Small film crews, flying clubs and college media workshops want to film indoors and close to people with a small four-propeller aircraft, flown through goggles. They fit their own motors, boards, cameras and battery. They need a bare ducted frame, bought from a catalogue, that holds all of these and rings each propeller so that it can't be touched from the side. It will bump into walls and door frames, so a broken part must be changed on site with hand tools.

The maker is a small general workshop with saws, mills, a lathe, a router, sheet-metal tools and several kinds of printer. It buys in castings, mouldings, metal, plastic and composite stock, finishing and fasteners.

| Item | Target or limit |
|---|---|
| Volume | 200 a year |
| Propellers | four, 76.2 mm (3-inch), 13 mm above the motor's mounting face |
| Motors | four M2 screws on a 12 to 16 mm circle |
| Board stack | M2, 20 × 20 and 25.5 × 25.5 mm, up to 22 mm high |
| Pilot's camera | 19 mm wide, M2 × 6 screw in each side; tilts up 0 to 20° for slow flight, 40° for fast |
| Action camera | 59 × 41 × 21 mm, 120 g; looks up 5 to 15°; goes in without tools; lens, screen and button free |
| Battery | 100 g, 20 mm strap, adjustable for balance |
| Video aerial | SMA socket, 1/4-36 thread |
| Motors and boards | 90 g together |
| Hardest pull-up | 40 m/s² |
| Bump | 1 m/s into a wall |
| Storage | 60 °C, in a parked car |
| Size | 250 mm wide, 220 mm long, 100 mm high |
| Frame mass | 125 g aimed at, 180 g at most |
| Parts and shop time | 45 euros |

---

**What the frame has to carry**

The buyer's main equipment weighs 120 + 100 + 90 = 310 g; the pilot's camera and the aerial, about 10 g each, are left out of the sums. With about 160 g of frame, the craft takes off at 0.47 kg. At 40 m/s² the four motors lift 0.47 × 40 = 19 N.

The action camera sits at the nose, about 45 mm ahead of centre. With the battery 20 mm aft, the balance point is still (131 × 45 − 100 × 20) / 470 = 8 mm forward, counting the holder with the camera. The front motors therefore carry 59% of the lift, or 5.5 N each. The camera loads its mount with 0.12 × 40 = 4.8 N, and the battery its plate with 4 N.

**Fitting four rings round a narrow body**

A 76.2 mm propeller with 1.9 mm of tip gap needs an 80 mm bore. With a 1.3 mm wall and a flared inlet, each duct is 98 mm across its lip.

The body's width comes from the pilot's camera. It is 19 mm wide and needs a support on each side, which puts the standoffs 25 mm apart and makes the body 32 mm wide.

| Choice | Taken | Weighed against it | What settles it |
|---|---|---|---|
| Rotor layout | wide X, 160 mm diagonal: 97 mm fore and aft, 127 mm across | square X, same diagonal | at the top plate's height its lips reach to 8 mm from the centreline; half the body is 16 mm |
| | | square X, 127 mm each way | 127 + 98 = 225 mm long; the limit is 220 |
| Ducts | two pairs | four singles | lips of 98 mm overlap at 97 mm spacing, and each single needs its own full set of fixings |
| | | one piece of four | 225 mm wide, and one crack scraps all of it |
| Plates | aluminium 7075 | carbon laminate | about 24 g lighter, but the sheet costs several times as much; the 45 euro aim decides |
| Pilot's camera mount | supports that swing | fixed supports in the bay | at 40° a body reaching 9 mm from its screws needs 9.5 cos 40° + 9 sin 40° = 13.1 mm; half the bay is 12.5 |

**Arms stiff enough, and no heavier**

The bottom plate is 3 mm thick. Each 9 mm arm has a channel 3.5 mm wide and 2.1 mm deep in its underside, which leaves a second moment of 15.5 mm⁴. Over 60 mm of free arm that gives 3 × 71,700 × 15.5 / 60³ = 15 N/mm, much as a solid 3 mm carbon arm would. At 5.5 N the motor rises 0.4 mm. Where the channel begins, the stress is 5.5 × 50 / 9.3 = 30 MPa, far below the alloy's yield. Stiffness sets the section, not strength.

Braces and outer spokes 6.3 mm wide carry the ducts. Slots in the 24 mm pads take bolt circles of 12 to 17 mm.

The top plate is 2 mm thick. Across its lead hole and strap slots 21 mm of width remains, so the battery causes 4 × 55 / 4 / 14 = 4 MPa. The strap slots are 40 mm long, which lets a 20 mm strap shift for balance.

A pack that reaches over the rear screw heads, 1.65 mm high, could be pierced by them and burn. It therefore lies on a 4 mm foam pad, notched round the heads so that the key still reaches them. That keeps 4 − 1.65 = 2.35 mm between pack and heads. Under a 60 mm pack lie some 1,450 mm² of foam, of which 320 mm² span the plate's openings. The other 1,130 mm² take 113 N to crush by half, at 0.1 N/mm², which leaves 2 − 1.65 = 0.35 mm over the heads; the pull-up adds 4 N to the strap's pull.

**Ducts that print upright and come off as spares**

The bore is straight to 13 mm above the pad, where the propeller turns, and then opens at about 40° from upright. That slope prints without support. PETG softens near 80 °C; PLA would sag in the parked car.

A mould at perhaps 8,000 euros would add 20 euros to each of the first year's 400 ducts, so they are printed. The pair is symmetric, and one form serves both sides.

Each pair slides down two end standoffs and takes three screws from below. The rims rest on the plate's top face, so motor leads pass beneath them beside the arm, within the plate's 3 mm.

**Holding two cameras and an aerial**

*Action camera.* A sleeve, open at both sides, takes the camera from the left. Its 1.4 mm back wall is a spring with a rib that presses the camera forward by 1 mm. As a flat strip fixed at both ends it gives 192 × 1,650 × 7.3 / 41.4³ = 33 N/mm. At a friction of 0.25 on two faces that holds 16 N sideways, against 4.8 N. The sleeve leans 10°. Its back then stops 0.3 mm short of a 4 mm driver standing on the rear screws; at 11° it would be in the way.

*Pilot's camera.* Two supports turn on the front standoffs. Pointing aft they hold the camera inside the bay, and pointing forward they hold it ahead of the plates. Their seats stand 19.3 mm apart both ways. The sleeve's friction holds them until the camera's screws lock both.

*Aerial.* Both plates are metal, so the socket stands 7 mm behind the top plate, on a shelf sloping at 45°.

The holder's back wall and the slit sleeves of the other small pieces must spring without splitting. Powder-printed PA12 does that, and bears a warm camera. TPU would take harder knocks, but lets the pilot's camera sway on a 3 mm blade.

| Piece | Count | Material | Process |
|---|---|---|---|
| Bottom plate | 1 | aluminium 7075-T6, black anodised | milled from sheet in one set-up, pockets included |
| Top plate | 1 | aluminium 7075-T6, black anodised | milled from sheet in one set-up |
| Twin duct | 2 | PETG | filament printed, upright |
| Camera holder | 1 | PA12 | powder printed on its side, so the spring bends along the layers |
| Nose support | 2 | PA12 | powder printed on end, for a round bore |
| Antenna mount | 1 | PA12 | powder printed with its sleeves upright |
| Battery pad | 1 | EVA foam, self-adhesive | cut from bought 4 mm sheet |
| Standoff M3 × 25, 4.5 mm outside | 8 | aluminium | bought |
| M3 button screws | 12 × 8 mm, 4 × 10 mm | steel | bought |
| Thread-forming screw 2 × 7 | 6 | steel | bought |

**Wiring left to the buyer**

Motor leads are tied along the arms, and cut edges must be broken where they pass. The battery lead drops through the 15 mm hole onto the board stack, or goes round through the open side of the bay where the pack covers the hole.

**Assembly and repair**

1. Screw the standoffs to the bottom plate with thread lock, and let it set.
2. Press on the ducts and screw them from below.
3. Push on the nose supports and the antenna mount.
4. Fit the top plate with its four rear screws.
5. Set the camera holder on the nose, bring its screws in under the leaning sleeve, and drive them from above.
6. Stick the battery pad to the top plate, with its notches round the four rear screw heads.

The upper screws have a nylon patch. The locked lower screws hold the standoffs while the upper ones turn, so the top plate comes off first. A 2 mm hexagon key and a small cross-head driver fit every screw of the kit. The ducts hide the pilot's camera screws, so camera and supports are joined on the bench and pushed on together.

**Check against the brief**

| Target | Verdict |
|---|---|
| Volume | not shown: no piece needs a mould, but 400 ducts a year are 8 a week to print, and the printers' hours have still to be worked out |
| Propellers | met: 1.9 mm gap, ringed to 24 mm above the pad at the lowest point of the lip; open above and below |
| Motors | met: 12 to 17 mm |
| Board stack | met: both patterns, 25 mm between the plates, 23 mm under a 2 mm battery strap |
| Pilot's camera | met for a body reaching 9 mm from its screws: 12.0 of 12.5 mm used at 20° inside; 40° ahead of the plates, but to change over, the camera holder and top plate must come off; the M2 × 6 screws hold by only about 1.6 mm until their recesses are deepened |
| Action camera | met: 10°, pushed in by hand, with openings for lens, screen and button |
| Battery | strap and shift met, balance missed: 8 mm forward with the pack 20 mm aft; the foam pad holds the pack 2.35 mm above the rear screw heads, but only 0.35 mm once crushed by half, so the strap's pull must be measured against the 113 N that does this |
| Video aerial | met: 6.5 mm hole for the 1/4-36 thread |
| Motors and boards | met: their 90 g is in the loads |
| Pull-up | met: 30 MPa in the arms, 4 MPa in the top plate, 4.8 × 36.5 / 4 / 26 = 2 MPa in the camera holder's foot; 7075-T6 yields near 500 MPa and PA12 breaks near 45 MPa, so gravity on top, a quarter more, changes nothing |
| Bump | missed on the estimate: the lip gives 5 mm, the tip gap is 1.9 mm; to be tested once cured |
| Repair on site | met with hand tools, but a duct comes off only after the camera holder, top plate, antenna mount and both nose supports with their camera |
| Storage at 60 °C | to be tested: the holder's spring may relax, and the foam pad may stay crushed under a strapped pack and let it down onto the screw heads |
| Size | met: 225 × 195 × 83 mm, or 249 × 219 × 83 mm with 12 mm of bumper all round |
| Mass | aim of 125 g missed, limit of 180 g still to be checked by weighing: an estimated 164 g with solid prints and the 1 g battery pad, before bumper and camera strap; question to the buyer: will up to 180 g do, or are carbon plates worth their price at up to 180 − 24 = 156 g? |
| Cost | not costed; served by aluminium sheet, one duct form, no moulds and stock standoffs; parts and shop time must be added up against the 45 euros before release |

Weak spots, of which the first three must be cured:

- The duct lip gives an estimated 20 N/mm. A 1 m/s bump could push it in by 5 mm, and the propeller may brush the bore. A hard crash cracks a duct, which is then changed. The lips need a foam bumper that yields below 20 × 1.9 = 38 N and can crush by 255 / 38 = 6.7 mm, to take the bump's 0.51 × 1² / 2 = 0.255 J at a full 310 + 20 + 180 = 510 g. Foam crushes by some 60% of its thickness, so this takes 6.7 / 0.6 = 11 of the 12 mm free on each side, and a bump test must show whether that is enough. The foam's grade and section, and how it holds on a lip 1.3 mm thick, have still to be worked out.
- An error of 0.2 mm in the sleeve costs a fifth of the camera's grip. There is no latch, so in a crash only a 10 mm strap round camera and sleeve holds it. Near people that can't be left to the buyer: the strap must come fastened to the holder. Its anchor has still to be worked out, as the back wall must stay free to spring and a driver must reach the front screws.
- The M2 × 6 screws enter the pilot's camera by only about 1.6 mm. For a full diameter, the recesses for their heads must go 0.5 mm deeper in both faces of the blade; a trial must show that the 2 mm left between them holds.
- The craft stays slightly nose-heavy. Full balance would need the pack 131 × 45 / 100 = 59 mm aft, over the aerial; will the buyer accept 8 mm forward?

**Soft duct lips, a loose camera and a short screw grip**

The model that follows has no bumper or camera strap yet, which together may weigh 180 − 164 = 16 g, and the screw recesses in its nose supports are still too shallow. All three hold up its release, as does the cost sum. The buyer's answer on balance holds it up too, as the brief asks for balance; the one on mass doesn't, as 125 g is only aimed at.

design.py (build123d, millimetres) builds the pieces and their assembly, and ends with product, the parts list, where each made piece names the folder of its shop programs. Its other words: bodies: what moves as one, the first standing still; joins: how the copies of a body hold; joints: a tree, each at 0 in the pose drawn; holds_by: the pair that keeps a setting, or hand, or load; stops: copies that meet at the end of a range; order: each copy with the way it comes from, and how far; show: about six seconds of the product at work; carries: the load of its use; yearly: how many are made in a year; spec: the ratings, loads, sizes and flows of such a product; tools: tool points with their payload.

FILE: design.py
"""Frame kit for a 3-inch ducted FPV quadcopter, sold bare. +x is the nose, +y the craft's left."""
from math import atan2, cos, degrees, radians, sin, sqrt, tan

from build123d import *


# Rotor axes of the finished craft: a wide X
WHEELBASE = 160
ARM_ANGLE = 52.8
MOTOR_X = WHEELBASE / 2 * cos(radians(ARM_ANGLE))
MOTOR_Y = WHEELBASE / 2 * sin(radians(ARM_ANGLE))
PROPELLER_D = 76.2  # 3-inch propeller

# Body: two plates on eight standoffs
BOTTOM_T = 3
TOP_T = 2
BAY_H = 25
POST_Y = 12.5
POST_INNER_X = 27.5
POST_OUTER_X = 64
CORNER_R = 3.5
BODY_L = 2 * (POST_OUTER_X + CORNER_R)
BODY_W = 2 * (POST_Y + CORNER_R)
M3_CLEAR = 3.2
M2_CLEAR = 2.4

# Bottom plate
ARM_W = 9
SPOKE_W = 6.3
PAD_D = 24
PAD_HOLE_D = 7
MOTOR_SLOT_W = 2.5
MOTOR_SLOT_FROM = 6  # four M2 screws on a circle of 12 to 17: flat motors such as 1804 and 2004, which keep the propeller low in the duct
MOTOR_SLOT_TO = 8.5
MOTOR_SLOT_TURN = 45
EAR_R = 45
EAR_D = 9
BLEND_R = 3
WINDOW_INNER_R = 7
WINDOW_OUTER_R = 3.5
STACK_SMALL = 20  # 20 x 20 M2 board stack
STACK_LARGE = 25.5  # 25.5 x 25.5 M2 all-in-one board
# Pockets and channels in the underside bring the aluminium plate to a carbon one's stiffness, and toward its mass
POCKET_DEEP = 2.1
POCKET_R = 3.5
POCKET_BLEND_R = 1
BAY_POCKET_L = 28.5
BAY_POCKET_W = 27
SPINE_POCKET = (12, 65)
SPINE_POCKET_W = 17
CHANNEL_W = 3.5
ARM_CHANNEL = (32, 66)  # from the frame's centre
SPOKE_CHANNEL = (95, 118)
BRACE_CHANNEL = (5.5, 34)  # from the brace's middle

# Top plate
LEAD_HOLE_D = 15
WING_L = 45
WING_W = 40.8
WING_R = 3
WING_ROOT_R = 1
STRAP_SLOT_L = 40
STRAP_SLOT_W = 2.2
STRAP_SLOT_Y = 16.4
NOSE_HOLLOW = 5.5
TRUSS_X = (POST_INNER_X + POST_OUTER_X) / 2
TRUSS_R = 1
# Openings, by the centres of their corner radii: the X truss about its middle, the small ones about the plate's
TRUSS_END = [(6.6, 0), (15.6, -6.2), (15.6, 6.2)]
TRUSS_SIDE = [(0, 4.6), (8.5, 10.3), (-8.5, 10.3)]
VENT_MIDDLE = [(17.2, 0), (22.5, -3.9), (22.5, 3.9)]
VENT_SIDE = [(14, 4.8), (17.4, 6.8), (12.9, 6.8)]

# Standoff: a stock one, round, knurled at its middle and threaded through
POST_D = 4.5
THREAD_D = 3
THREAD_PITCH = 0.5
POST_EDGE = 0.2
THREAD_LEAD = 0.2

# Sleeves: ducts, nose supports and antenna mount are pushed onto the four end standoffs, and grip them
SLEEVE_D = 7.2
SLEEVE_GRIP = POST_D - 0.1
SLIT_W = 0.8
LEAD_IN = 0.4
STAY_H = 9
SLEEVE_H = BAY_H - STAY_H

# Twin duct
TIP_GAP = 1.9
BORE_R = PROPELLER_D / 2 + TIP_GAP
DUCT_WALL = 1.3
DUCT_H = 26.6
FLARE_FROM = 17.4
FLARE_OUT = 7.7
FLARE_BLEND_R = 12
CUTAWAY_ANGLE = 22
CUTAWAY_W = 30
CUTAWAY_DEEP = 2.4
CUTAWAY_SLOPE = 25
LIP_LAND = 0.6
LIP_GAP = 0.5
EAR_H = 4.2  # holds two diameters of the screw's thread
EAR_PILOT_D = 1.6
PILOT_LEAD_IN = 0.4
EAR_BLEND_R = 2.4  # a stiff print needs a blend at the ear's root
ROOT_R = 2
WEB_H = 2.4
WEB_BOSS_D = 6
STAY_W = 3.5

# Action camera holder: a sleeve on a wedge. The camera is pushed in from the left until its lens meets the post.
# The back wall's spring holds it; a 10 mm strap, round camera and sleeve below the lens, must back that in a crash.
# The strap must come fastened to the holder, and its anchor has still to be worked out
TILT = 10  # lean, seat and hood leave a straight way down to all four screws for a driver of 4 mm
CAMERA_H = 41  # GoPro HERO3 and HERO4 body, 59 x 41 x 21
CAMERA_T = 21
CAMERA_PLAY = 0.4
ROOM_H = CAMERA_H + CAMERA_PLAY
ROOM_T = CAMERA_T + CAMERA_PLAY
BACK_WALL = 1.4
GRIP_PRELOAD = 1
RIB_H = CAMERA_PLAY + GRIP_PRELOAD
RIB_W = 12
RIB_L = 28
RIB_RAMP = 6
MOUTH_LEAD_IN = 0.6
MOUTH_LEAD_L = 1.5
HOLDER_WALL = 2
HOLDER_OUTER_R = 2
HOLDER_INNER_R = 1
FOOT_T = 2.2
FOOT_EDGE_R = 0.6
FOOT_BLEND_R = 1.5
SEAT_X = 38.4
SEAT_Z = 4.3
WEDGE_X = 54.5
HEAD_WAY_D = 6.2  # flutes in the chin let the front screws' heads pass
SHUTTER_FROM = 2.5
SHUTTER_TO = 16
SHUTTER_DEEP = 7.5
SHUTTER_R = 2
SCREEN_Y = -13.2
SCREEN_Z = 24.2
SCREEN_W = 15.4
SCREEN_H = 17
SCREEN_R = 0.8
BEZEL_W = 3.6
BEZEL_T = 3.7
BEZEL_R = 4
BEZEL_EDGE_R = 1.4
LENS_Y = 0
LENS_Z = 14.2
LENS_R = 3.5
HOOD_OUT = 2.6
HOOD_SIDE_RIM = 3
HOOD_UNDER_RIM = 2.2
HOOD_SIDE_RUN = 7
HOOD_UNDER_RUN = 4
HOOD_EDGE_R = 3
HOOD_TIP_R = 0.8

# Nose supports: the pilot's camera is screwed between their blades on the bench, and the three are pushed onto the front standoffs.
# Blades aft, it sits inside the frame with its lens between the sleeves and tilts to 25 degrees; blades forward, to 45 and more
PILOT_CAMERA_W = 19  # micro camera, 19 x 19, with an M2 x 6 screw in each side; it is tilted by hand against their friction
PILOT_CAMERA_PLAY = 0.3
SUPPORT_PLAY = 0.1
SUPPORT_H = SLEEVE_H - SUPPORT_PLAY
BLADE_T = 3
BLADE_SHOULDER = 11
BLADE_L = 19.5  # under the top plate
BLADE_R = 1.5
PIVOT_X = (12, 16)  # a slot, for cameras of different depths
PIVOT_Z = BAY_H / 2 - STAY_H  # midway between the plates
CHEEK_T = 2 * POST_Y - PILOT_CAMERA_W - PILOT_CAMERA_PLAY  # a seat on both faces of the blade
CHEEK_L = 11
HEAD_RECESS_W = 4.2  # the screws' heads are sunk, and pass the ducts' lips on the way down
SWIVEL = [-12.5, 225]  # at either end the blade meets the duct

# Antenna mount
BRIDGE_T = 4.5
SHELF_X = 6.4
SHELF_SLOPE = 45
SHELF_L = 12
SHELF_T = 3
SHELF_ROOT_W = 18.6
SHELF_TIP_W = 8.6
SHELF_R = 1.5
SHELF_BLEND_R = 4
SHELF_EDGE_R = 0.6
GUSSET_T = 3  # the shelf thickens toward its root, round a pocket for the socket's flange
FLANGE_ROOM_D = 9.6
AERIAL_AT = 5.8
AERIAL_D = 6.5

# Screws
BUTTON_D = 5.7  # ISO 7380 M3
BUTTON_H = 1.65
BUTTON_KEY = 2
BUTTON_KEY_DEEP = 1.1
PLATE_SCREW_L = 8
HOLDER_SCREW_L = 10
DUCT_SCREW_D = 2  # thread-forming screw for plastics, from below
DUCT_SCREW_L = 7
DUCT_SCREW_PITCH = 0.9
DUCT_HEAD_D = 4
DUCT_HEAD_H = 1.6

# Battery pad: foam that keeps the pack off the rear screws' heads
BATTERY_PAD_T = 4
BATTERY_PAD_W = 28  # between the strap slots
BATTERY_PAD_X = (-POST_OUTER_X, 22)  # ends short of the camera holder's foot
BATTERY_PAD_GRIP = BUTTON_D - 0.1

# What the finished craft carries, and its hardest pull-up in m/s2
ACTION_CAMERA_KG = 0.12
BATTERY_KG = 0.1
PULL_UP = 40

# Levels: the frame stands on the heads of its lower screws
Z_BOTTOM = BUTTON_H
Z_BAY = Z_BOTTOM + BOTTOM_T
Z_TOP = Z_BAY + BAY_H
Z_DECK = Z_TOP + TOP_T
Z_SLEEVE = Z_BAY + STAY_H


def four(x, y):
    """A point and its mirror images in both centre lines."""
    return [(x, y), (-x, y), (-x, -y), (x, -y)]


def along_arm(reach):
    return reach * cos(radians(ARM_ANGLE)), reach * sin(radians(ARM_ANGLE))


MOTORS = four(MOTOR_X, MOTOR_Y)
EARS = four(*along_arm(WHEELBASE / 2 + EAR_R))
DUCT_SCREWS = EARS + [(0, MOTOR_Y), (0, -MOTOR_Y)]  # one in each ear and one in each web
POSTS = four(POST_OUTER_X, POST_Y) + four(POST_INNER_X, POST_Y)
STACK_HOLES = four(STACK_SMALL / 2, STACK_SMALL / 2) + four(STACK_LARGE / 2, STACK_LARGE / 2)
FRONT_POSTS = [(x, y) for x, y in POSTS if x > 0]
REAR_POSTS = [(x, y) for x, y in POSTS if x < 0]


def sharp_corners(sketch):
    """The vertices at which an outline isn't tangent."""
    found = []
    for vertex in sketch.vertices():
        ways = [e.tangent_at(t) for e in sketch.edges() for t in (0, 1) if (e.position_at(t) - Vector(vertex)).length < 1e-4]
        if ways[0].cross(ways[1]).length > 0.02:
            found.append(vertex)
    return found


def mouths(part, diameter):
    """The edges at the ends of the bores of that diameter."""
    return part.edges().filter_by(GeomType.CIRCLE).filter_by(lambda edge: abs(2 * edge.radius - diameter) < 1e-4)


def slot_between(start, end, width):
    """A slot along X, by the centres of its ends."""
    with BuildSketch() as shape, Locations(((start + end) / 2, 0)):
        SlotCenterToCenter(abs(end - start), width)
    return shape.sketch


def opening(corners):
    """A triangular opening with round corners."""
    with BuildSketch() as shape:
        Polygon(*corners, align=None)
        offset(amount=TRUSS_R)
    return shape.sketch


def deck_outline(rear):
    """The body's outline from x = rear forward, with the hollow nose."""
    behind = NOSE_HOLLOW - CORNER_R
    hollow_r = (POST_Y**2 + behind**2 - CORNER_R**2) / (2 * NOSE_HOLLOW)
    post = Vector(POST_OUTER_X, POST_Y)
    blend = post + (Vector(POST_OUTER_X - behind + hollow_r, 0) - post).normalized() * CORNER_R
    with BuildSketch() as shape:
        with BuildLine():
            Polyline((rear, 0), (rear, BODY_W / 2), (POST_OUTER_X, BODY_W / 2))
            RadiusArc((POST_OUTER_X, BODY_W / 2), blend, CORNER_R)
            RadiusArc(blend, (POST_OUTER_X - behind, 0), -hollow_r)
            mirror(about=Plane.XZ)
        make_face()
    return shape.sketch


def make_bottom_plate():
    def window_x(y):
        return y / tan(radians(ARM_ANGLE)) - ARM_W / 2 / sin(radians(ARM_ANGLE))

    inner, outer = BODY_W / 2, MOTOR_Y - SPOKE_W / 2
    arm, spoke, brace = (slot_between(*ends, CHANNEL_W) for ends in (ARM_CHANNEL, SPOKE_CHANNEL, BRACE_CHANNEL))
    with BuildPart() as plate:
        with BuildSketch() as outline:
            RectangleRounded(BODY_L, BODY_W, CORNER_R)  # the nose ends as the tail does
            for angle in (ARM_ANGLE, -ARM_ANGLE):
                Rectangle(WHEELBASE, ARM_W, rotation=angle)
                Rectangle(WHEELBASE + 2 * EAR_R, SPOKE_W, rotation=angle)
            # Side braces from pad to pad
            with Locations((0, MOTOR_Y), (0, -MOTOR_Y)):
                Rectangle(2 * MOTOR_X, SPOKE_W)
            with PolarLocations(0, 2):
                Polygon((0, 0), (MOTOR_X, MOTOR_Y), (-MOTOR_X, MOTOR_Y), align=None)
            with Locations(*MOTORS):
                Circle(PAD_D / 2)
            with Locations(*EARS):
                Circle(EAR_D / 2)
            fillet(sharp_corners(outline), BLEND_R)
        extrude(amount=BOTTOM_T)
        # The window between two arms and their brace
        with BuildSketch() as windows:
            with PolarLocations(0, 2):
                Polygon((-window_x(inner), inner), (window_x(inner), inner), (window_x(outer), outer), (-window_x(outer), outer), align=None)
            fillet([v for v in sharp_corners(windows) if abs(v.Y) < MOTOR_Y / 2], WINDOW_INNER_R)
            fillet(sharp_corners(windows), WINDOW_OUTER_R)
        extrude(amount=BOTTOM_T, mode=Mode.SUBTRACT)
        # Motor pads: room for the shaft's clip, and a cross of slots, turned against the arm
        with BuildSketch():
            for x, y in MOTORS:
                with Locations((x, y)):
                    Circle(PAD_HOLE_D / 2)
                    with PolarLocations((MOTOR_SLOT_FROM + MOTOR_SLOT_TO) / 2, 4, degrees(atan2(y, x)) + MOTOR_SLOT_TURN):
                        SlotCenterToCenter(MOTOR_SLOT_TO - MOTOR_SLOT_FROM, MOTOR_SLOT_W)
        extrude(amount=BOTTOM_T, mode=Mode.SUBTRACT)
        # Pockets under the nose and tail bays
        with BuildSketch() as pockets:
            with PolarLocations(TRUSS_X, 2):
                RectangleRounded(BAY_POCKET_L, BAY_POCKET_W, POCKET_R)
            with PolarLocations(sum(SPINE_POCKET) / 2, 2):
                RectangleRounded(SPINE_POCKET[1] - SPINE_POCKET[0], SPINE_POCKET_W, POCKET_R)
            fillet(sharp_corners(pockets), POCKET_BLEND_R)
        extrude(amount=POCKET_DEEP, mode=Mode.SUBTRACT)
        # Channels under arms, spokes and braces
        with BuildSketch():
            for x, y in MOTORS:
                with Locations(Location((0, 0), degrees(atan2(y, x)))):
                    add(arm)
                    add(spoke)
            with Locations((0, MOTOR_Y), (0, -MOTOR_Y)), PolarLocations(0, 2):
                add(brace)
        extrude(amount=POCKET_DEEP, mode=Mode.SUBTRACT)
        with Locations(*POSTS):
            Hole(M3_CLEAR / 2)
        with Locations(*STACK_HOLES, *DUCT_SCREWS):
            Hole(M2_CLEAR / 2)
    return plate.part


def make_top_plate():
    blank = deck_outline(-BODY_L / 2)
    end, side, middle, small = (opening(c) for c in (TRUSS_END, TRUSS_SIDE, VENT_MIDDLE, VENT_SIDE))
    with BuildPart() as plate:
        with BuildSketch() as outline:
            add(blank)
            fillet([v for v in sharp_corners(outline) if v.X < 0], CORNER_R)
            Rectangle(WING_L, WING_W)
            fillet([v for v in outline.vertices() if abs(v.Y) > WING_W / 2 - 0.1], WING_R)
            fillet(sharp_corners(outline), WING_ROOT_R)
        extrude(amount=TOP_T)
        with BuildSketch():
            # Battery lead and strap
            Circle(LEAD_HOLE_D / 2)
            with Locations((0, STRAP_SLOT_Y), (0, -STRAP_SLOT_Y)):
                SlotOverall(STRAP_SLOT_L, STRAP_SLOT_W)
            # X truss over the tail bay
            with Locations((-TRUSS_X, 0)), PolarLocations(0, 2):
                add(end)
                add(side)
            # Three openings of the same truss lie under the holder's foot
            with Locations((TRUSS_X, 0)):
                add(end, rotation=180)
                with PolarLocations(0, 2):
                    add(side)
            with PolarLocations(0, 2):
                add(middle)
                add(small)
                add(small.mirror(Plane.XZ))
        extrude(amount=TOP_T, dir=(0, 0, 1), mode=Mode.SUBTRACT)
        with Locations(*POSTS):
            Hole(M3_CLEAR / 2)
    return plate.part


def make_standoff():
    with BuildPart() as post:
        Cylinder(POST_D / 2, BAY_H, align=(Align.CENTER, Align.CENTER, Align.MIN))  # its knurl is left plain
        chamfer(post.edges().filter_by(GeomType.CIRCLE), POST_EDGE)
        Hole(THREAD_D / 2)
        chamfer(mouths(post, THREAD_D), THREAD_LEAD)
    return post.part


def flared(radius, land=0):
    """A duct's skin as a solid: a barrel that blends into the conical inlet, which may end in an upright land."""
    with BuildPart() as barrel:
        with BuildSketch(Plane.XZ) as profile:
            lip = [(radius + FLARE_OUT, DUCT_H - land)] if land else []
            Polygon((0, 0), (radius, 0), (radius, FLARE_FROM), *lip, (radius + FLARE_OUT, DUCT_H), (0, DUCT_H), align=None)
            fillet([v for v in profile.vertices() if abs(v.Y - FLARE_FROM) < 0.1], FLARE_BLEND_R)
        revolve(axis=Axis.Z)
    return barrel.part.rotate(Axis.Z, 90)


def duct_ear():
    """An ear along +X from the duct's axis, blended into the barrel at its sides and on top."""
    barrel_r = BORE_R + DUCT_WALL
    with BuildPart() as ear:
        with BuildSketch() as plan:
            Circle(barrel_r)
            with Locations((EAR_R / 2, 0)):
                SlotCenterToCenter(EAR_R, EAR_D)
            fillet(sharp_corners(plan), ROOT_R)
        extrude(amount=EAR_H + EAR_BLEND_R)
        with BuildSketch(Plane.XZ) as above, Locations((barrel_r, EAR_H)):
            Rectangle(2 * EAR_D, EAR_D, align=Align.MIN)
            fillet(above.vertices().sort_by_distance((barrel_r, EAR_H, 0))[0], EAR_BLEND_R)
        revolve(axis=Axis.Z, mode=Mode.SUBTRACT)
    return ear.part


def duct_stay(reach):
    """A stay along +X from the duct's axis, blended into the barrel and into its sleeve."""
    with BuildPart() as stay:
        with BuildSketch() as plan:
            Circle(BORE_R + DUCT_WALL)
            Rectangle(reach, STAY_W, align=(Align.MIN, Align.CENTER))
            with Locations((reach, 0)):
                Circle(SLEEVE_D / 2)
            fillet(sharp_corners(plan), ROOT_R)
        extrude(amount=STAY_H)
    return stay.part


def make_twin_duct():
    """Both ducts of one side, joined at lips and web. The origin lies midway between their axes; the body is toward -y."""
    skin, bore = flared(BORE_R + DUCT_WALL, LIP_LAND), flared(BORE_R)
    axes = [(MOTOR_X, 0), (-MOTOR_X, 0)]
    ear_x, ear_y = along_arm(EAR_R)
    ears = [(side * (MOTOR_X + ear_x), ear_y) for side in (1, -1)]
    posts = [(side * POST_OUTER_X, POST_Y - MOTOR_Y) for side in (1, -1)]
    lug, stay = duct_ear(), duct_stay((Vector(posts[0]) - Vector(axes[0])).length)
    with BuildPart() as duct:
        with Locations(*axes):
            add(skin)
        # Web on the side brace, with a boss for its screw
        with BuildSketch():
            Rectangle(2 * MOTOR_X, SPOKE_W)
        extrude(amount=WEB_H)
        with BuildSketch():
            Circle(WEB_BOSS_D / 2)
        extrude(amount=EAR_H)
        # Ears on the outer tabs
        for axis, ear in zip(axes, ears):
            with Locations(Location(axis, degrees(atan2(ear[1], ear[0] - axis[0])))):
                add(lug)
        # Stays, with sleeves for the end standoffs
        for axis, post in zip(axes, posts):
            with Locations(Location(axis, degrees(atan2(post[1], post[0] - axis[0])))):
                add(stay)
        with Locations(*axes):
            add(bore, mode=Mode.SUBTRACT)
        # A scallop in each lip, fore and aft
        scallop_r = (CUTAWAY_W**2 / 4 + CUTAWAY_DEEP**2) / (2 * CUTAWAY_DEEP)
        scallop_out = sqrt((BORE_R + FLARE_OUT + DUCT_WALL / 2) ** 2 - CUTAWAY_W**2 / 4)
        for axis, angle in zip(axes, (CUTAWAY_ANGLE, 180 - CUTAWAY_ANGLE)):
            # Its floor falls outward, which leaves the lip a blunt edge
            floor = Location(axis, (0, 0, angle)) * Location((scallop_out, 0, DUCT_H - CUTAWAY_DEEP), (0, 90 + CUTAWAY_SLOPE, 0))
            with BuildSketch(Plane(floor)), Locations((-scallop_r, 0)):
                Circle(scallop_r)
            extrude(amount=FLARE_OUT, both=True, mode=Mode.SUBTRACT)
        # The lips are trimmed along the top plate
        with BuildSketch(Plane.XY.offset(FLARE_FROM)), Locations((0, BODY_W / 2 + LIP_GAP - MOTOR_Y)):
            Rectangle(WHEELBASE, FLARE_OUT, align=(Align.CENTER, Align.MAX))
        extrude(amount=DUCT_H, mode=Mode.SUBTRACT)
        # Bores of the sleeves, slit toward the middle of the bay
        with BuildSketch(), Locations(*posts):
            Circle(SLEEVE_GRIP / 2)
        extrude(amount=STAY_H, mode=Mode.SUBTRACT)
        chamfer(mouths(duct, SLEEVE_GRIP).group_by(Axis.Z)[0], LEAD_IN)
        with BuildSketch(), Locations((0, POST_Y - MOTOR_Y)):
            Rectangle(2 * POST_OUTER_X, SLIT_W)
        extrude(amount=STAY_H, mode=Mode.SUBTRACT)
        # Pilot holes, in which the screws form their thread
        with BuildSketch(), Locations(*ears, (0, 0)):
            Circle(EAR_PILOT_D / 2)
        extrude(amount=EAR_H, mode=Mode.SUBTRACT)
        chamfer(mouths(duct, EAR_PILOT_D).group_by(Axis.Z)[0], PILOT_LEAD_IN)
    return duct.part


def rib_section():
    """A shallow arc that rises along +X."""
    with BuildSketch() as shape:
        with BuildLine():
            arc = ThreePointArc((0, -RIB_W / 2), (RIB_H, 0), (0, RIB_W / 2))
            Line(arc @ 1, arc @ 0)
        make_face()
    return shape.sketch


def make_camera_holder():
    """The origin lies on the top plate's upper face, at the frame's centre."""
    forward, up = Vector(cos(radians(TILT)), 0, sin(radians(TILT))), Vector(-sin(radians(TILT)), 0, cos(radians(TILT)))
    seat = Vector(SEAT_X, 0, SEAT_Z)  # the camera's lower rear edge
    front, roof = ROOM_T + HOLDER_WALL, ROOM_H + HOLDER_WALL

    def side_point(ahead, above):
        point = seat + forward * ahead + up * above
        return point.X, point.Z

    def face_plane(ahead):
        return Plane(seat + forward * ahead, x_dir=(0, 1, 0), z_dir=forward)

    def room_plane(y):
        return Plane(seat + forward * ROOM_T / 2 + up * ROOM_H / 2 + Vector(0, y, 0), x_dir=forward, z_dir=(0, -1, 0))

    heel = side_point(-BACK_WALL, 0)
    heel = (heel[0] + (heel[1] - FOOT_T) * tan(radians(TILT)), FOOT_T)
    chin = side_point(front, -HOLDER_WALL)
    throat = (WEDGE_X, chin[1] - (chin[0] - WEDGE_X) * tan(radians(TILT)))
    crown = [side_point(front, roof), side_point(-BACK_WALL, roof)]
    toe = (WEDGE_X, FOOT_T)
    foot, swell = deck_outline(TRUSS_X), rib_section()
    with BuildPart() as holder:
        # Foot: both ends hollow, like the top plate's nose
        with BuildSketch():
            add(foot)
            mirror(about=Plane.YZ.offset(TRUSS_X))
        extrude(amount=FOOT_T)
        fillet(holder.edges().group_by(Axis.Z)[-1], FOOT_EDGE_R)
        # Wedge and sleeve, seen from the side
        with BuildPart(mode=Mode.PRIVATE) as sleeve:
            with BuildSketch(Plane.XZ) as profile:
                rear, nose = heel[0] - 2 * FOOT_BLEND_R, WEDGE_X + 2 * FOOT_BLEND_R
                Polygon((rear, 0), (nose, 0), (nose, FOOT_T), toe, throat, chin, *crown, heel, (rear, FOOT_T), align=None)
                for points, radius in (([heel, toe, throat], FOOT_BLEND_R), ([chin, *crown], HOLDER_OUTER_R)):
                    fillet([profile.vertices().sort_by_distance((*p, 0))[0] for p in points], radius)
            extrude(amount=BODY_W / 2, both=True)
            # The foot's rounded edge runs on round the right side
            fillet([edge for edge in sleeve.faces().sort_by(Axis.Y)[0].edges() if edge.center().Z > FOOT_T - 0.1], FOOT_EDGE_R)
        add(sleeve.part)
        # Lens hood: it slopes out of the front wall, and runs out at the roof and the left side
        with BuildPart(mode=Mode.PRIVATE) as hood:
            for ahead, side_run, under_run in ((front - HOLDER_OUTER_R, HOOD_SIDE_RUN, HOOD_UNDER_RUN), (front + HOOD_OUT, 0, 0)):
                with BuildSketch(face_plane(ahead)) as section:
                    right, low = LENS_Y - HOOD_SIDE_RIM - side_run, LENS_Z - HOOD_UNDER_RIM - under_run
                    Polygon((right, low), (BODY_W / 2, low), (BODY_W / 2, roof), (right, roof), align=None)
                    fillet(section.vertices().sort_by_distance((right, low, 0))[0], LENS_R + HOOD_UNDER_RIM + under_run)
            loft(ruled=True)
            rim = hood.faces().sort_by(Axis(seat, forward))[-1].edges()
            fillet(rim.sort_by(Axis(seat, up))[:-1].sort_by(Axis.Y)[:-1], HOOD_EDGE_R)
            fillet(hood.edges().sort_by_distance(seat + forward * (front + HOOD_OUT) + up * roof + Vector(0, BODY_W / 4, 0))[0], HOOD_TIP_R)
        add(hood.part)
        # Bezel round the status screen, standing out to the right
        with BuildPart(mode=Mode.PRIVATE) as bezel:
            with BuildSketch(face_plane(ROOM_T)), Locations((SCREEN_Y, SCREEN_Z)):
                RectangleRounded(SCREEN_W + 2 * BEZEL_W, SCREEN_H + 2 * BEZEL_W, BEZEL_R)
            extrude(amount=BEZEL_T)
            fillet(bezel.faces().sort_by(Axis(seat, forward))[-1].edges(), BEZEL_EDGE_R)
        add(bezel.part)
        # Room for the camera, open at both sides, with a lead-in round its left mouth
        with BuildSketch(room_plane(0)):
            RectangleRounded(ROOM_T, ROOM_H, HOLDER_INNER_R)
        extrude(amount=BODY_W / 2, both=True, mode=Mode.SUBTRACT)
        for depth, wider in ((MOUTH_LEAD_L, 0), (0, MOUTH_LEAD_IN)):
            with BuildSketch(room_plane(BODY_W / 2 - depth)):
                RectangleRounded(ROOM_T + 2 * wider, ROOM_H + 2 * wider, HOLDER_INNER_R + wider)
        loft(ruled=True, mode=Mode.SUBTRACT)
        # Rib across the back wall, with a ramp at each end that the camera runs up
        with BuildPart(mode=Mode.PRIVATE) as rib:
            with BuildSketch(room_plane(0)), Locations((-ROOM_T / 2, 0)):
                add(swell)
            extrude(amount=RIB_L / 2, both=True)
            for side in (1, -1):
                ramp = Plane(seat + Vector(0, side * RIB_L / 2, 0), z_dir=forward * RIB_RAMP + Vector(0, side * RIB_H, 0))
                split(bisect_by=ramp, keep=Keep.BOTTOM)
        add(rib.part)
        # Openings for screen and lens
        with BuildSketch(face_plane(ROOM_T - HOLDER_INNER_R)):
            with Locations((SCREEN_Y, SCREEN_Z)):
                RectangleRounded(SCREEN_W, SCREEN_H, SCREEN_R)
            with Locations((LENS_Y, LENS_Z)):
                RectangleRounded(BODY_W, ROOM_H - LENS_Z, LENS_R, align=Align.MIN)
        extrude(amount=ROOM_T, mode=Mode.SUBTRACT)
        # Notch for the shutter button
        with BuildSketch(Plane(seat + up * (ROOM_H - HOLDER_INNER_R), x_dir=forward, z_dir=up)), Locations(((SHUTTER_FROM + SHUTTER_TO) / 2, -BODY_W / 2)):
            RectangleRounded(SHUTTER_TO - SHUTTER_FROM, 2 * SHUTTER_DEEP, SHUTTER_R)
        extrude(amount=2 * HOLDER_WALL, mode=Mode.SUBTRACT)
        with BuildSketch(), Locations(*FRONT_POSTS):
            Circle(M3_CLEAR / 2)
        extrude(amount=FOOT_T, mode=Mode.SUBTRACT)
        with BuildSketch(Plane.XY.offset(FOOT_T)), Locations((POST_OUTER_X, POST_Y), (POST_OUTER_X, -POST_Y)):
            Circle(HEAD_WAY_D / 2)
        extrude(amount=HOLDER_SCREW_L + BUTTON_H, mode=Mode.SUBTRACT)
    return holder.part


def make_nose_support():
    """One piece for both sides. The origin lies on the sleeve's axis, in its lower face; the blade points aft."""
    slot, recess = (slot_between(-PIVOT_X[0], -PIVOT_X[1], width) for width in (M2_CLEAR, HEAD_RECESS_W))
    with BuildPart() as support:
        # Blade, tapered toward its tip
        with BuildSketch(Plane.XZ) as side:
            Polygon((0, 0), (0, SUPPORT_H), (-BLADE_SHOULDER, SUPPORT_H), (-BLADE_L, 2 * PIVOT_Z), (-BLADE_L, 0), align=None)
            fillet([v for v in side.vertices() if v.X < 0], BLADE_R)
        extrude(amount=BLADE_T / 2, both=True)
        # Seats for the camera's side, round a recess for its screw's head
        with BuildSketch(Plane.XZ):
            with Locations((CHEEK_L / 2 - BLADE_L, PIVOT_Z)):
                RectangleRounded(CHEEK_L, 2 * PIVOT_Z, BLADE_R)
            with Locations((0, PIVOT_Z)):
                add(recess, mode=Mode.SUBTRACT)
        extrude(amount=CHEEK_T / 2, both=True)
        with BuildSketch(Plane.XZ), Locations((0, PIVOT_Z)):
            add(slot)
        extrude(amount=BLADE_T / 2, both=True, mode=Mode.SUBTRACT)
        # Sleeve
        Cylinder(SLEEVE_D / 2, SUPPORT_H, align=(Align.CENTER, Align.CENTER, Align.MIN))
        Hole(SLEEVE_GRIP / 2)
        chamfer(mouths(support, SLEEVE_GRIP), LEAD_IN)
        with BuildSketch():
            Rectangle(SLIT_W, SLEEVE_D, align=(Align.CENTER, Align.MIN))
        extrude(amount=SUPPORT_H, mode=Mode.SUBTRACT)
    return support.part


def make_antenna_mount():
    """The origin lies in its top face, midway between the tail standoffs."""
    down = Vector(-cos(radians(SHELF_SLOPE)), 0, -sin(radians(SHELF_SLOPE)))
    shelf = Plane((-SHELF_X, 0, 0), x_dir=down, z_dir=(down.Z, 0, -down.X))
    posts = [(0, POST_Y), (0, -POST_Y)]

    def side_point(along, under):
        point = shelf.from_local_coords((along, 0, -under))
        return point.X, point.Z

    with BuildPart() as mount:
        # Bridge and sloping shelf, seen from the side
        with BuildSketch(Plane.XZ) as side:
            root = side_point(0, SHELF_T + GUSSET_T)
            Polygon((BRIDGE_T / 2, 0), side_point(0, 0), side_point(SHELF_L, 0), side_point(SHELF_L, SHELF_T), root, (BRIDGE_T / 2, root[1]), align=None)
            for point, radius in ((side_point(0, 0), SHELF_BLEND_R), (root, SHELF_R)):
                fillet(side.vertices().sort_by_distance((*point, 0))[0], radius)
        extrude(amount=POST_Y, both=True)
        # The shelf's outline, which runs on into the sleeves
        with BuildSketch(shelf) as outline:
            behind, spread = SHELF_L, SHELF_ROOT_W - SHELF_TIP_W / 2
            Polygon((-behind, -spread), (SHELF_L, -SHELF_TIP_W / 2), (SHELF_L, SHELF_TIP_W / 2), (-behind, spread), align=None)
            fillet(outline.vertices().group_by(Axis.X)[-1], SHELF_R)
        extrude(amount=-SHELF_L, mode=Mode.INTERSECT)
        fillet(mount.edges().sort_by_distance(shelf.from_local_coords((SHELF_L, 0, 0)))[0], SHELF_EDGE_R)
        # Hole for the video aerial's socket, and room for its flange
        with BuildSketch(shelf), Locations((AERIAL_AT, 0)):
            Circle(AERIAL_D / 2)
        extrude(amount=-SHELF_T, mode=Mode.SUBTRACT)
        with BuildSketch(shelf.offset(-SHELF_T)), Locations((AERIAL_AT, 0)):
            Circle(FLANGE_ROOM_D / 2)
        extrude(amount=-GUSSET_T, mode=Mode.SUBTRACT)
        # Sleeves, slit toward the bay
        with BuildSketch(), Locations(*posts):
            Circle(SLEEVE_D / 2)
        extrude(amount=-SLEEVE_H)
        with BuildSketch(), Locations(*posts):
            Circle(SLEEVE_GRIP / 2)
        extrude(amount=-SLEEVE_H, mode=Mode.SUBTRACT)
        chamfer(mouths(mount, SLEEVE_GRIP).group_by(Axis.Z)[0], LEAD_IN)
        with BuildSketch(), Locations(*posts):
            Rectangle(SLEEVE_D, SLIT_W, align=(Align.MIN, Align.CENTER))
        extrude(amount=-SLEEVE_H, mode=Mode.SUBTRACT)
    return mount.part


def make_battery_pad():
    """The origin lies on the top plate's upper face, at the frame's centre."""
    with BuildPart() as pad:
        with BuildSketch():
            with Locations((sum(BATTERY_PAD_X) / 2, 0)):
                Rectangle(BATTERY_PAD_X[1] - BATTERY_PAD_X[0], BATTERY_PAD_W)
            # The battery's lead passes through. The notches grip the inner screws' heads and clear those at the tail
            Circle(LEAD_HOLE_D / 2, mode=Mode.SUBTRACT)
            with Locations(*REAR_POSTS[2:]):
                Circle(BATTERY_PAD_GRIP / 2, mode=Mode.SUBTRACT)
            with Locations(*REAR_POSTS[:2]):
                Circle(HEAD_WAY_D / 2, mode=Mode.SUBTRACT)
        extrude(amount=BATTERY_PAD_T)
    return pad.part


def make_button_screw(length):
    """ISO 7380 M3."""
    rim, flat, lead = 0.3, 1.4, 0.35
    with BuildPart() as screw:
        with BuildSketch(Plane.XZ):
            with BuildLine():
                Polyline((flat, BUTTON_H), (0, BUTTON_H), (0, -length), (THREAD_D / 2 - lead, -length), (THREAD_D / 2, lead - length), (THREAD_D / 2, 0), (BUTTON_D / 2, 0), (BUTTON_D / 2, rim))
                RadiusArc((BUTTON_D / 2, rim), (flat, BUTTON_H), -BUTTON_D / 2)
            make_face()
        revolve(axis=Axis.Z)
        with BuildSketch(Plane.XY.offset(BUTTON_H)):
            RegularPolygon(BUTTON_KEY / 2, 6, major_radius=False)
        extrude(amount=-BUTTON_KEY_DEEP, mode=Mode.SUBTRACT)
    return screw.part


def make_duct_screw():
    """Thread-forming screw for plastics, with a pan head and a blunt end."""
    dome, lead, recess = 0.9, 0.25, (2, 0.5, 1)
    with BuildPart() as screw:
        Cylinder(DUCT_HEAD_D / 2, DUCT_HEAD_H, align=(Align.CENTER, Align.CENTER, Align.MIN))
        fillet(screw.edges().sort_by(Axis.Z)[-1], dome)
        Cylinder(DUCT_SCREW_D / 2, DUCT_SCREW_L, align=(Align.CENTER, Align.CENTER, Align.MAX))
        chamfer(screw.edges().sort_by(Axis.Z)[0], lead)
        with BuildSketch(Plane.XY.offset(DUCT_HEAD_H)):
            Rectangle(recess[0], recess[1])
            Rectangle(recess[1], recess[0])
        extrude(amount=-recess[2], mode=Mode.SUBTRACT)
    return screw.part


if __name__ == "__main__":
    duct, standoff, support = make_twin_duct(), make_standoff(), make_nose_support()
    plate_screw, holder_screw, duct_screw = make_button_screw(PLATE_SCREW_L), make_button_screw(HOLDER_SCREW_L), make_duct_screw()
    assembly = Compound(children=[
        Location((0, 0, Z_BOTTOM)) * make_bottom_plate(),  # Bottom plate-1
        Location((0, 0, Z_TOP)) * make_top_plate(),  # Top plate-1
        *[Location((x, y, Z_BAY)) * standoff for x, y in POSTS],  # Standoff
        Location((0, MOTOR_Y, Z_BAY)) * duct,  # Twin duct-1
        Location((0, -MOTOR_Y, Z_BAY), (0, 0, 180)) * duct,  # Twin duct-2
        Location((POST_OUTER_X, POST_Y, Z_SLEEVE)) * support,  # Nose support-1
        Location((POST_OUTER_X, -POST_Y, Z_SLEEVE)) * support,  # Nose support-2
        Location((-POST_OUTER_X, 0, Z_TOP)) * make_antenna_mount(),  # Antenna mount-1
        Location((0, 0, Z_DECK)) * make_camera_holder(),  # Camera holder-1
        Location((0, 0, Z_DECK)) * make_battery_pad(),  # Battery pad-1
        *[Location((x, y, Z_BOTTOM), (180, 0, 0)) * plate_screw for x, y in POSTS],  # Bottom screw, thread lock
        *[Location((x, y, Z_DECK)) * plate_screw for x, y in REAR_POSTS],  # Plate screw, nylon patch
        *[Location((x, y, Z_DECK + FOOT_T)) * holder_screw for x, y in FRONT_POSTS],  # Holder screw, nylon patch
        *[Location((x, y, Z_BOTTOM), (180, 0, 0)) * duct_screw for x, y in DUCT_SCREWS],  # Duct screw
    ])


def copies(name, first, last):
    return [f"{name}-{n}" for n in range(first, last + 1)]


UP, DOWN = [0, 0, 1], [0, 0, -1]

product = {
    "name": "3-inch ducted FPV quadcopter frame",
    "yearly": 200,
    "pieces": {
        "Bottom plate": {"folder": "bottom_plate", "material": "aluminium 7075-T6", "finish": "black anodised"},
        "Top plate": {"folder": "top_plate", "material": "aluminium 7075-T6", "finish": "black anodised"},
        "Standoff": {"bought": f"knurled aluminium round standoff M{THREAD_D} x {BAY_H}, threaded, outside {POST_D}", "material": "aluminium", "finish": "black anodised", "grams": 0.65,
                     "threads": [{"male": False, "d": THREAD_D, "pitch": THREAD_PITCH, "from": [0, 0, 0], "to": [0, 0, BAY_H]}]},
        "Twin duct": {"folder": "twin_duct", "material": "PETG", "finish": "#232427 plastic"},
        "Camera holder": {"folder": "camera_holder", "material": "PA12", "finish": "#f4561e plastic"},
        "Nose support": {"folder": "nose_support", "material": "PA12", "finish": "#f4561e plastic"},
        "Antenna mount": {"folder": "antenna_mount", "material": "PA12", "finish": "#f4561e plastic"},
        "Battery pad": {"bought": f"self-adhesive EVA foam sheet {BATTERY_PAD_T}, cut to outline", "material": "EVA foam", "finish": "#232427 plastic", "grams": 1},
        # The lower screws go in wet, with no drag, and have set before the prints go on. They then hold the standoffs
        # against the upper screws' patch, so that the top plate comes off first
        "Bottom screw, thread lock": {"bought": f"ISO7380 M3x{PLATE_SCREW_L}", "finish": "blackened steel"},
        "Plate screw, nylon patch": {"bought": f"ISO7380 M3x{PLATE_SCREW_L}", "finish": "blackened steel"},
        "Holder screw, nylon patch": {"bought": f"ISO7380 M3x{HOLDER_SCREW_L}", "finish": "blackened steel"},
        "Duct screw": {"bought": f"thread-forming screw for plastics {DUCT_SCREW_D} x {DUCT_SCREW_L}, pan head", "material": "steel", "finish": "blackened steel", "grams": 0.25,
                       "threads": [{"male": True, "d": DUCT_SCREW_D, "pitch": -DUCT_SCREW_PITCH, "from": [0, 0, 0], "to": [0, 0, -DUCT_SCREW_L]}]},
    },
    "bodies": {"frame": ["Bottom plate-1"], "left support": ["Nose support-1"], "right support": ["Nose support-2"]},
    # The slit sleeves are pressed onto their standoffs by hand, and the battery pad's inner notches onto the heads of two rear screws
    "joins": [[piece, f"Standoff-{n}", "press"] for piece, posts in (("Twin duct-1", (1, 2)), ("Twin duct-2", (3, 4)), ("Antenna mount-1", (2, 3))) for n in posts]
    + [["Battery pad-1", screw, "press"] for screw in copies("Plate screw, nylon patch", 3, 4)],
    # Each nose support turns on its standoff, from blade aft through inward to blade forward; the seats are a camera's width apart both ways.
    # Its sleeve's spring keeps it there until the pilot's camera is screwed between the blades and locks both
    "joints": [
        {"name": "left swivel", "type": "hinge", "on": "frame", "moves": "left support", "at": [POST_OUTER_X, POST_Y, Z_SLEEVE], "axis": UP, "range": SWIVEL, "holds_by": ["Nose support-1", "Standoff-1"]},
        {"name": "right swivel", "type": "hinge", "on": "frame", "moves": "right support", "at": [POST_OUTER_X, -POST_Y, Z_SLEEVE], "axis": DOWN, "range": SWIVEL, "holds_by": ["Nose support-2", "Standoff-4"]},
    ],
    "stops": [{"joint": joint, "at": angle, "between": [f"Nose support-{n}", f"Twin duct-{n}"]} for n, joint in ((1, "left swivel"), (2, "right swivel")) for angle in SWIVEL],
    # The kit has no drives, boards or cables: the buyer fits four motors on the pads, a board stack in the bay and a battery on the top plate.
    # The three leads of each motor are tied to the side of its arm, and pass under the duct's rim within the plate's thickness
    "tools": [{"on": "Camera holder-1", "at": [SEAT_X, 0, Z_DECK + SEAT_Z], "payload_kg": ACTION_CAMERA_KG}],
    "order": [
        {"put": ["Bottom plate-1"]},
        {"put": copies("Standoff", 1, 8), "from": UP, "travel": 10},
        {"put": copies("Bottom screw, thread lock", 1, 8), "from": DOWN, "travel": 12},
        {"put": copies("Twin duct", 1, 2), "from": UP, "travel": 35},
        {"put": copies("Duct screw", 1, 6), "from": DOWN, "travel": 10},
        {"put": copies("Nose support", 1, 2), "from": UP, "travel": 25},
        {"put": ["Antenna mount-1"], "from": UP, "travel": 25},
        {"put": ["Top plate-1"], "from": UP, "travel": 15},
        {"put": copies("Plate screw, nylon patch", 1, 4), "from": UP, "travel": 12},
        {"put": ["Camera holder-1"], "from": UP, "travel": 15},
        # These screws are brought in under the leaning sleeve; the driver comes straight down
        {"put": ["Holder screw, nylon patch-1", "Holder screw, nylon patch-2"], "path": [[0, 0, HOLDER_SCREW_L + 0.5], [10, 0, 0]]},
        {"put": ["Holder screw, nylon patch-3", "Holder screw, nylon patch-4"], "path": [[0, 0, HOLDER_SCREW_L + 0.5], [-10, 0, 0]]},
        {"put": ["Battery pad-1"], "from": UP, "travel": 15},
    ],
    "show": [
        {"move": {"left swivel": 180}, "seconds": 1.5},
        {"move": {"right swivel": 180}, "seconds": 1.5},
        {"move": {"left swivel": 0}, "seconds": 1.5},
        {"move": {"right swivel": 0}, "seconds": 1.5},
    ],
    "carries": [{"on": ["Camera holder-1"], "newtons": ACTION_CAMERA_KG * PULL_UP}, {"on": ["Top plate-1"], "newtons": BATTERY_KG * PULL_UP}],
    "spec": {"grams": 125, "mates": [["Bottom plate-1", f"holes {STACK_SMALL}"], ["Bottom plate-1", f"holes {STACK_LARGE}"]]},
}
